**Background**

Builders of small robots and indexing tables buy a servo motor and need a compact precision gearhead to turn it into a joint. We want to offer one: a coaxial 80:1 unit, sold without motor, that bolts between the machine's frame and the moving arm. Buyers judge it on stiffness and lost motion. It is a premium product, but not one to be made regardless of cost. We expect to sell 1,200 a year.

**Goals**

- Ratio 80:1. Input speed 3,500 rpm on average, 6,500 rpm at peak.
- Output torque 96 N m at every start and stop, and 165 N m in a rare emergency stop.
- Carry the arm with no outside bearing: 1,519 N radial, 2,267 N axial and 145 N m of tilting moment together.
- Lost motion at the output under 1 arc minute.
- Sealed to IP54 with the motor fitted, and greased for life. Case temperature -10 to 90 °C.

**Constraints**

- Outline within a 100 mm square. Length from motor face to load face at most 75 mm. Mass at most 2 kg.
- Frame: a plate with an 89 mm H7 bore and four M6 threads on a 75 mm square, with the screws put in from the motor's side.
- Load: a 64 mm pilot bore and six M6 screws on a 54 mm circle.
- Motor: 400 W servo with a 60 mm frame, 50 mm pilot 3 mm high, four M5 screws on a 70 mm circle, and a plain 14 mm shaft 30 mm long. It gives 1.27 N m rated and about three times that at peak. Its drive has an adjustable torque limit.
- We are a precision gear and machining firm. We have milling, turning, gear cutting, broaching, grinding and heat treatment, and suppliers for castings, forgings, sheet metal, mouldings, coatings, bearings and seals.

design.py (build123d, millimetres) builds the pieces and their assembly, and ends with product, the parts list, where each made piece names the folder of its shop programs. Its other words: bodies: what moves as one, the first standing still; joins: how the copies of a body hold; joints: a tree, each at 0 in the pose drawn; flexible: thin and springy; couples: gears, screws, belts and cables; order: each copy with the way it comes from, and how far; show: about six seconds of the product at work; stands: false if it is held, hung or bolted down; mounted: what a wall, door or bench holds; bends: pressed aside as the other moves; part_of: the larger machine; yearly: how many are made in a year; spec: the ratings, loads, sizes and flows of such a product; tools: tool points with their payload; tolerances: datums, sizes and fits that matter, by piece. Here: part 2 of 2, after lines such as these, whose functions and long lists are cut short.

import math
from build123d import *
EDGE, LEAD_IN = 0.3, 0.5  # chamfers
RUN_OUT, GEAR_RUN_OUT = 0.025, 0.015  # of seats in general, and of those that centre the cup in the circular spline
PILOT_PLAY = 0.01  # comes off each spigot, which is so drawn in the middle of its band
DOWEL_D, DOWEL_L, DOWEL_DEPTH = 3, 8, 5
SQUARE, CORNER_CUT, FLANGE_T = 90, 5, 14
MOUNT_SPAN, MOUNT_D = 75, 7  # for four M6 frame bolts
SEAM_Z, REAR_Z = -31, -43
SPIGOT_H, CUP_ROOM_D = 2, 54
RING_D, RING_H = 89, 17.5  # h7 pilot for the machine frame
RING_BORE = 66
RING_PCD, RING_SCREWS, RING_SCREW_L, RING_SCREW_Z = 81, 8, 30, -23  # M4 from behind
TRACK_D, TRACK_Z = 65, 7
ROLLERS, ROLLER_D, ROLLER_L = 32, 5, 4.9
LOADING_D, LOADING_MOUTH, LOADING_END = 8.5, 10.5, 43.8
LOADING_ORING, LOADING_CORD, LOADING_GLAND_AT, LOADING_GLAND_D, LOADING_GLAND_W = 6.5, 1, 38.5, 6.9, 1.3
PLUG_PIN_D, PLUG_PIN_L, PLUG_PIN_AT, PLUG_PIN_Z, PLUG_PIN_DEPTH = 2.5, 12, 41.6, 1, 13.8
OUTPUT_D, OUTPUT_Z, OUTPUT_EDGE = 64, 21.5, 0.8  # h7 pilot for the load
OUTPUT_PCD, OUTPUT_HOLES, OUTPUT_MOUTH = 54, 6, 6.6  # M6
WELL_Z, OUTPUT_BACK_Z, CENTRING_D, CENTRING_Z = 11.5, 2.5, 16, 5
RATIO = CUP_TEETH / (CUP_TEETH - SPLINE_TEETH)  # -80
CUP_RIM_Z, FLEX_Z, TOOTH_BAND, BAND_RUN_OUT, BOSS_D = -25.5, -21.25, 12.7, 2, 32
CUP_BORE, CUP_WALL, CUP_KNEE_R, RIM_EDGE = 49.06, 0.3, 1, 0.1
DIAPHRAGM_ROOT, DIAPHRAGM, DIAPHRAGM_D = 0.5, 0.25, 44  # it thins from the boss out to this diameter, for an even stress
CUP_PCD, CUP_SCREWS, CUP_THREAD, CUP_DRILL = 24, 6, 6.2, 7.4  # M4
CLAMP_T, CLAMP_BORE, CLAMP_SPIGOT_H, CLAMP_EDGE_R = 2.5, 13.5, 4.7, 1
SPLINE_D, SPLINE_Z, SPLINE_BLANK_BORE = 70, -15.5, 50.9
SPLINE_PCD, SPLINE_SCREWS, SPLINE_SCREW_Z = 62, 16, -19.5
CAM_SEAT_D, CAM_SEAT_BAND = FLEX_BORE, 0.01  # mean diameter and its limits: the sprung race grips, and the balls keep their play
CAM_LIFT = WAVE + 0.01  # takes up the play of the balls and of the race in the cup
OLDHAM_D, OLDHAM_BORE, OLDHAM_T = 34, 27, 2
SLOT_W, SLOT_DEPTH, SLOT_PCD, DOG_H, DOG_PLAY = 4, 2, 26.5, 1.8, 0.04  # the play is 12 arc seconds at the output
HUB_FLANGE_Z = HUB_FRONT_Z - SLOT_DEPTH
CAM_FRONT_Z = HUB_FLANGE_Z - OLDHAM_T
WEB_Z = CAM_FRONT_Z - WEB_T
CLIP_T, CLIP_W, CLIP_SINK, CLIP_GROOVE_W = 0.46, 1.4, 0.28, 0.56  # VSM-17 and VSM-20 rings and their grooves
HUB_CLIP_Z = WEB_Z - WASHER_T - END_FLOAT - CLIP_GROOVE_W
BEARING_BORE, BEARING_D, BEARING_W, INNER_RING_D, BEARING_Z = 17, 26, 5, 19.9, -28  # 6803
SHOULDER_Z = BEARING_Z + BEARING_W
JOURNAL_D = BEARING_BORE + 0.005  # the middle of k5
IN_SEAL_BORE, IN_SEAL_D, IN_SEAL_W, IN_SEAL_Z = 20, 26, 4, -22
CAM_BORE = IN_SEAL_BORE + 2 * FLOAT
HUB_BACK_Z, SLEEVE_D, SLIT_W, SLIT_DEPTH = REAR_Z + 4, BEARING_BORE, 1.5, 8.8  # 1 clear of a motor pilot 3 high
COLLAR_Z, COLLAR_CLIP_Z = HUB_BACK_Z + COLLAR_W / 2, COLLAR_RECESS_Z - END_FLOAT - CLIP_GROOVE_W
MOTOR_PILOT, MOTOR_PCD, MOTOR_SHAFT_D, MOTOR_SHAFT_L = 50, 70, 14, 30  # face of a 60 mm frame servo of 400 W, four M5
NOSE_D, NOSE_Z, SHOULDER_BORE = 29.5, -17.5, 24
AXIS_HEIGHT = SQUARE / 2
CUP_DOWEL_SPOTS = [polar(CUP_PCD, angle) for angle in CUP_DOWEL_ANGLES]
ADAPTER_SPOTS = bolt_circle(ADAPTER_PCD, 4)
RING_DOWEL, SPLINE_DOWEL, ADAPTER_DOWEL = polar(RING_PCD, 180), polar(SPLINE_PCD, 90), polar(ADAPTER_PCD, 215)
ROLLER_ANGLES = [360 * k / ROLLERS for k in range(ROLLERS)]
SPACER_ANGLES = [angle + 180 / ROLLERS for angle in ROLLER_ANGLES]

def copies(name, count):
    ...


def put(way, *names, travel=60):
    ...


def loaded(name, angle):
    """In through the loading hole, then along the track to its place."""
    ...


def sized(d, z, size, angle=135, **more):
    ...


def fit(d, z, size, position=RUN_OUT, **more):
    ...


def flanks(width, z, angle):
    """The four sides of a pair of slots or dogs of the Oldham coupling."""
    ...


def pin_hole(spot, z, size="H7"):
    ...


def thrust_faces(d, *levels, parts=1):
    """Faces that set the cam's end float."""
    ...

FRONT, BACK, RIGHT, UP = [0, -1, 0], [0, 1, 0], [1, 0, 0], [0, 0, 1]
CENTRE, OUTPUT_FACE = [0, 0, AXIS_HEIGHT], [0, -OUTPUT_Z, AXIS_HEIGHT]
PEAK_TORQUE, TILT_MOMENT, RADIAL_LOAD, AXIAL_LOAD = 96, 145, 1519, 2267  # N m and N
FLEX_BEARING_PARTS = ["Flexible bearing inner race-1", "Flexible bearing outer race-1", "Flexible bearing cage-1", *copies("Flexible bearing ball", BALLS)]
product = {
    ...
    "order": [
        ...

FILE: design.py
        {"group": "output", "steps": [
            {"put": ["Output flange-1"]},
            put(BACK, "Flexspline-1"),  # the cup that was reamed with this flange, mark on mark
            put(BACK, "Clamp ring-1"),
            put(BACK, *copies("Cup screw", CUP_SCREWS)),  # snug, and 4.2 N m once the dowels are in
            put(BACK, *copies("Cup dowel", len(CUP_DOWEL_SPOTS))),
        ]},
        {"group": "output bearing", "steps": [
            {"put": ["Bearing ring-1"]},
            put(FRONT, "@output"),
            # The rollers' size grade is picked to preload the track, and the spacers' to leave 1 to 2 of slack at the hole
            *[step for k in reversed(range(1, ROLLERS))
              for step in (loaded(f"Roller-{k + 1}", ROLLER_ANGLES[k]), loaded(f"Roller spacer-{k}", SPACER_ANGLES[k - 1]))],
            loaded(f"Roller spacer-{ROLLERS}", -SPACER_ANGLES[0]),
            loaded("Roller-1", 0),
            put(RIGHT, "@loading plug"),
            put(BACK, "Plug pin-1"),
            put(FRONT, "Output seal-1"),
        ]},
        put(FRONT, "@output bearing"),
        put(BACK, *copies("Ring screw", RING_SCREWS)),  # 3 N m
        put(BACK, "Circular spline-1"),  # one of a set: spline and cup are graded over pins, the wave generator over its major axis
        put(BACK, *copies("Spline screw", SPLINE_SCREWS)),  # 2 N m, crosswise
        {"group": "cam", "steps": [{"put": ["Wave generator cam-1"]}, put(BACK, *FLEX_BEARING_PARTS), put(BACK, "Cam circlip-1")]},
        {"group": "wave generator", "steps": [
            {"put": ["Input hub-1"]},
            put(BACK, "Oldham ring-1"),  # its grade is picked to leave 0.02 to 0.06 of play in the slots of this hub and of its cam
            put(BACK, "@cam"),
            put(BACK, "Rub washer-1"),
            put(BACK, "Hub circlip-1"),  # over a sleeve, which spares the seal land
        ]},
        {"group": "collar", "steps": [{"put": ["Clamp collar-1"]}, put(UP, "Collar screw-1")]},
        {"group": "adapter", "steps": [
            {"put": ["Motor adapter-1"]},
            put(BACK, "Input bearing outer ring-1", "Input bearing inner ring-1"),
            put(BACK, "Retaining ring-1"),
            put(FRONT, "Input seal-1"),
            put(FRONT, "@wave generator"),  # the slit sleeve passes clear of the lip, which the ramp then opens; an anvil backs the inner ring
            put(BACK, "@collar"),
            put(BACK, "Collar circlip-1"),
            put(FRONT, "Case O-ring-2"),
        ]},
        # Track, teeth, coupling and cup are filled with grease, which is not listed as a piece
        put(BACK, "@adapter"),  # turned slowly as the wave generator springs the cup oval
        put(BACK, *copies("Adapter screw", len(ADAPTER_SPOTS))),  # 3 N m
        put(UP, "Access plug-1"),
        put(BACK, "Motor gasket-1"),
        put(FRONT, "Plug O-ring-1"),
        put(FRONT, "Centre plug-1"),  # 15 N m, with thread lock
    ],
    "show": [{"move": {"input": angle * RATIO}, "seconds": seconds} for angle, seconds in ((90, 1), (180, 1), (360, 1.5), (0, 2.5))],
    "tolerances": {
        "Housing": {"general": "ISO 2768-fH", "datums": [[0, RING_PCD / 2, 0], [0, RING_BORE / 2, SPIGOT_H / 2]], "features": [
            sized(RING_BORE - PILOT_PLAY, SPIGOT_H / 2, "js6"), fit(SPLINE_D, SPLINE_SCREW_Z, "H6", GEAR_RUN_OUT),
            pin_hole(RING_DOWEL, -DOWEL_L / 4), pin_hole(SPLINE_DOWEL, SPLINE_Z + DOWEL_L / 4), pin_hole(ADAPTER_DOWEL, SEAM_Z + DOWEL_L / 4)]},
        "Bearing ring": {"general": "ISO 2768-fH", "datums": [[0, RING_PCD / 2, 0], [0, RING_D / 2, SPIGOT_H]], "features": [
            fit(RING_D, SPIGOT_H, "h7"), fit(RING_BORE, SPIGOT_H, "H6", GEAR_RUN_OUT), pin_hole(RING_DOWEL, DOWEL_L / 4, "H9"),
            {"at": [LOADING_GLAND_AT, 0, TRACK_Z], "size": "H8"}]},
        "Loading plug": {"general": "ISO 2768-fH", "features": [{"at": [PLUG_PIN_AT, LOADING_D / 2, TRACK_Z], "size": "js6"}]},
        "Circular spline": {"general": "ISO 2768-fH", "features": [
            sized(SPLINE_D - PILOT_PLAY, SPLINE_SCREW_Z, "js6"), pin_hole(SPLINE_DOWEL, SPLINE_SCREW_Z)]},
        "Motor adapter": {"general": "ISO 2768-fH", "features": [
            fit(SPLINE_D - PILOT_PLAY, SEAM_Z + LEAD_IN, "js6"), fit(BEARING_D, SHOULDER_Z - 1, "H7"), fit(MOTOR_PILOT, REAR_Z + 1, "H7"),
            sized(IN_SEAL_D, IN_SEAL_Z + 1, "H8"), pin_hole(ADAPTER_DOWEL, SEAM_Z - DOWEL_L / 4)]},
        "Output flange": {"general": "ISO 2768-fH", "features": [fit(OUTPUT_D, RING_H, "h7"), fit(CENTRING_D, CENTRING_Z - 1, "H6", GEAR_RUN_OUT)]},
        "Flexspline": {"general": "ISO 2768-fH", "datums": [[0, CUP_PCD / 2, OUTPUT_BACK_Z], [0, CENTRING_D / 2, OUTPUT_BACK_Z / 2]], "features": [
            sized(CENTRING_D, OUTPUT_BACK_Z / 2, "H6"), fit(CUP_BORE, FLEX_Z, "H6", ra=0.4),
            fit(CUP_BORE + 2 * CUP_WALL, CUP_RIM_Z / 4, "js7", ra=0.4),
            *[{"at": [0, DIAPHRAGM_D / 2 + 1, z], "place": DIAPHRAGM / 20, "ra": 0.4} for z in (0, DIAPHRAGM)]]},
        "Clamp ring": {"general": "ISO 2768-fH", "features": [sized(CENTRING_D - PILOT_PLAY, CLAMP_SPIGOT_H / 2, "js6")]},
        "Wave generator cam": {"general": "ISO 2768-fH", "datums": [[OLDHAM_BORE / 2, 0, CAM_FRONT_Z], [CAM_BORE / 2, 0, WEB_Z + 1]], "features": [
            # The oval is gauged over its major and its minor axis
            *[sized(CAM_SEAT_D + 2 * lift, FLEX_Z, [-CAM_SEAT_BAND, CAM_SEAT_BAND], angle, ra=0.8) for lift, angle in ((CAM_LIFT, 0), (-CAM_LIFT, 90))],
            *flanks(SLOT_W, CAM_FRONT_Z - DOG_H / 2, 90), *thrust_faces(OLDHAM_BORE, CAM_FRONT_Z, WEB_Z)]},
        "Oldham ring": {"general": "ISO 2768-fH", "features": [
            *flanks(SLOT_W - DOG_PLAY, OLDHAM_T, 0), *flanks(SLOT_W - DOG_PLAY, -OLDHAM_T, 90),
            *thrust_faces(OLDHAM_D - 2, OLDHAM_T / 2, -OLDHAM_T / 2, parts=2)]},
        "Input hub": {"general": "ISO 2768-fH", "features": [
            sized(JOURNAL_D, SHOULDER_Z - 1, "js5"), sized(IN_SEAL_BORE, NOSE_Z - 1, "h8", ra=0.4),
            fit(MOTOR_SHAFT_D, SHOULDER_Z, "H7"), sized(SLEEVE_D - PILOT_PLAY, COLLAR_Z, "js6"),
            *flanks(SLOT_W, HUB_FLANGE_Z + DOG_H / 2, 0), *thrust_faces(OLDHAM_BORE, HUB_FLANGE_Z),
            *thrust_faces(IN_SEAL_BORE - CLIP_SINK, HUB_CLIP_Z)]},
        "Clamp collar": {"general": "ISO 2768-fH", "features": [sized(SLEEVE_D, COLLAR_Z, "H7")]},
        "together": [["Output flange", "Flexspline"]],
    },
    "stands": False,
    "mounted": ["Housing-1"],
    "spec": {
        "size": [SQUARE, OUTPUT_Z - REAR_Z, SQUARE],
        "grams": 1500,
        "ip": 54, "celsius": [-10, 90], "rpm": 3500,  # with the motor on; case temperature; mean input speed, 6500 at most
        "loads": [{"on": "Output flange-1", "newtons": RADIAL_LOAD, "way": [0, 0, -1],
                   "at": [0, -TRACK_Z - 1000 * TILT_MOMENT / RADIAL_LOAD, AXIS_HEIGHT]},
                  {"on": "Output flange-1", "newtons": AXIAL_LOAD, "way": FRONT, "at": OUTPUT_FACE},
                  {"joint": "output", "newton_metres": PEAK_TORQUE}],
        "mates": [["Housing-1", f"holes {MOUNT_SPAN}"], ["Output flange-1", f"PCD {OUTPUT_PCD}"], ["Motor adapter-1", f"PCD {MOTOR_PCD}"]],
    },
}
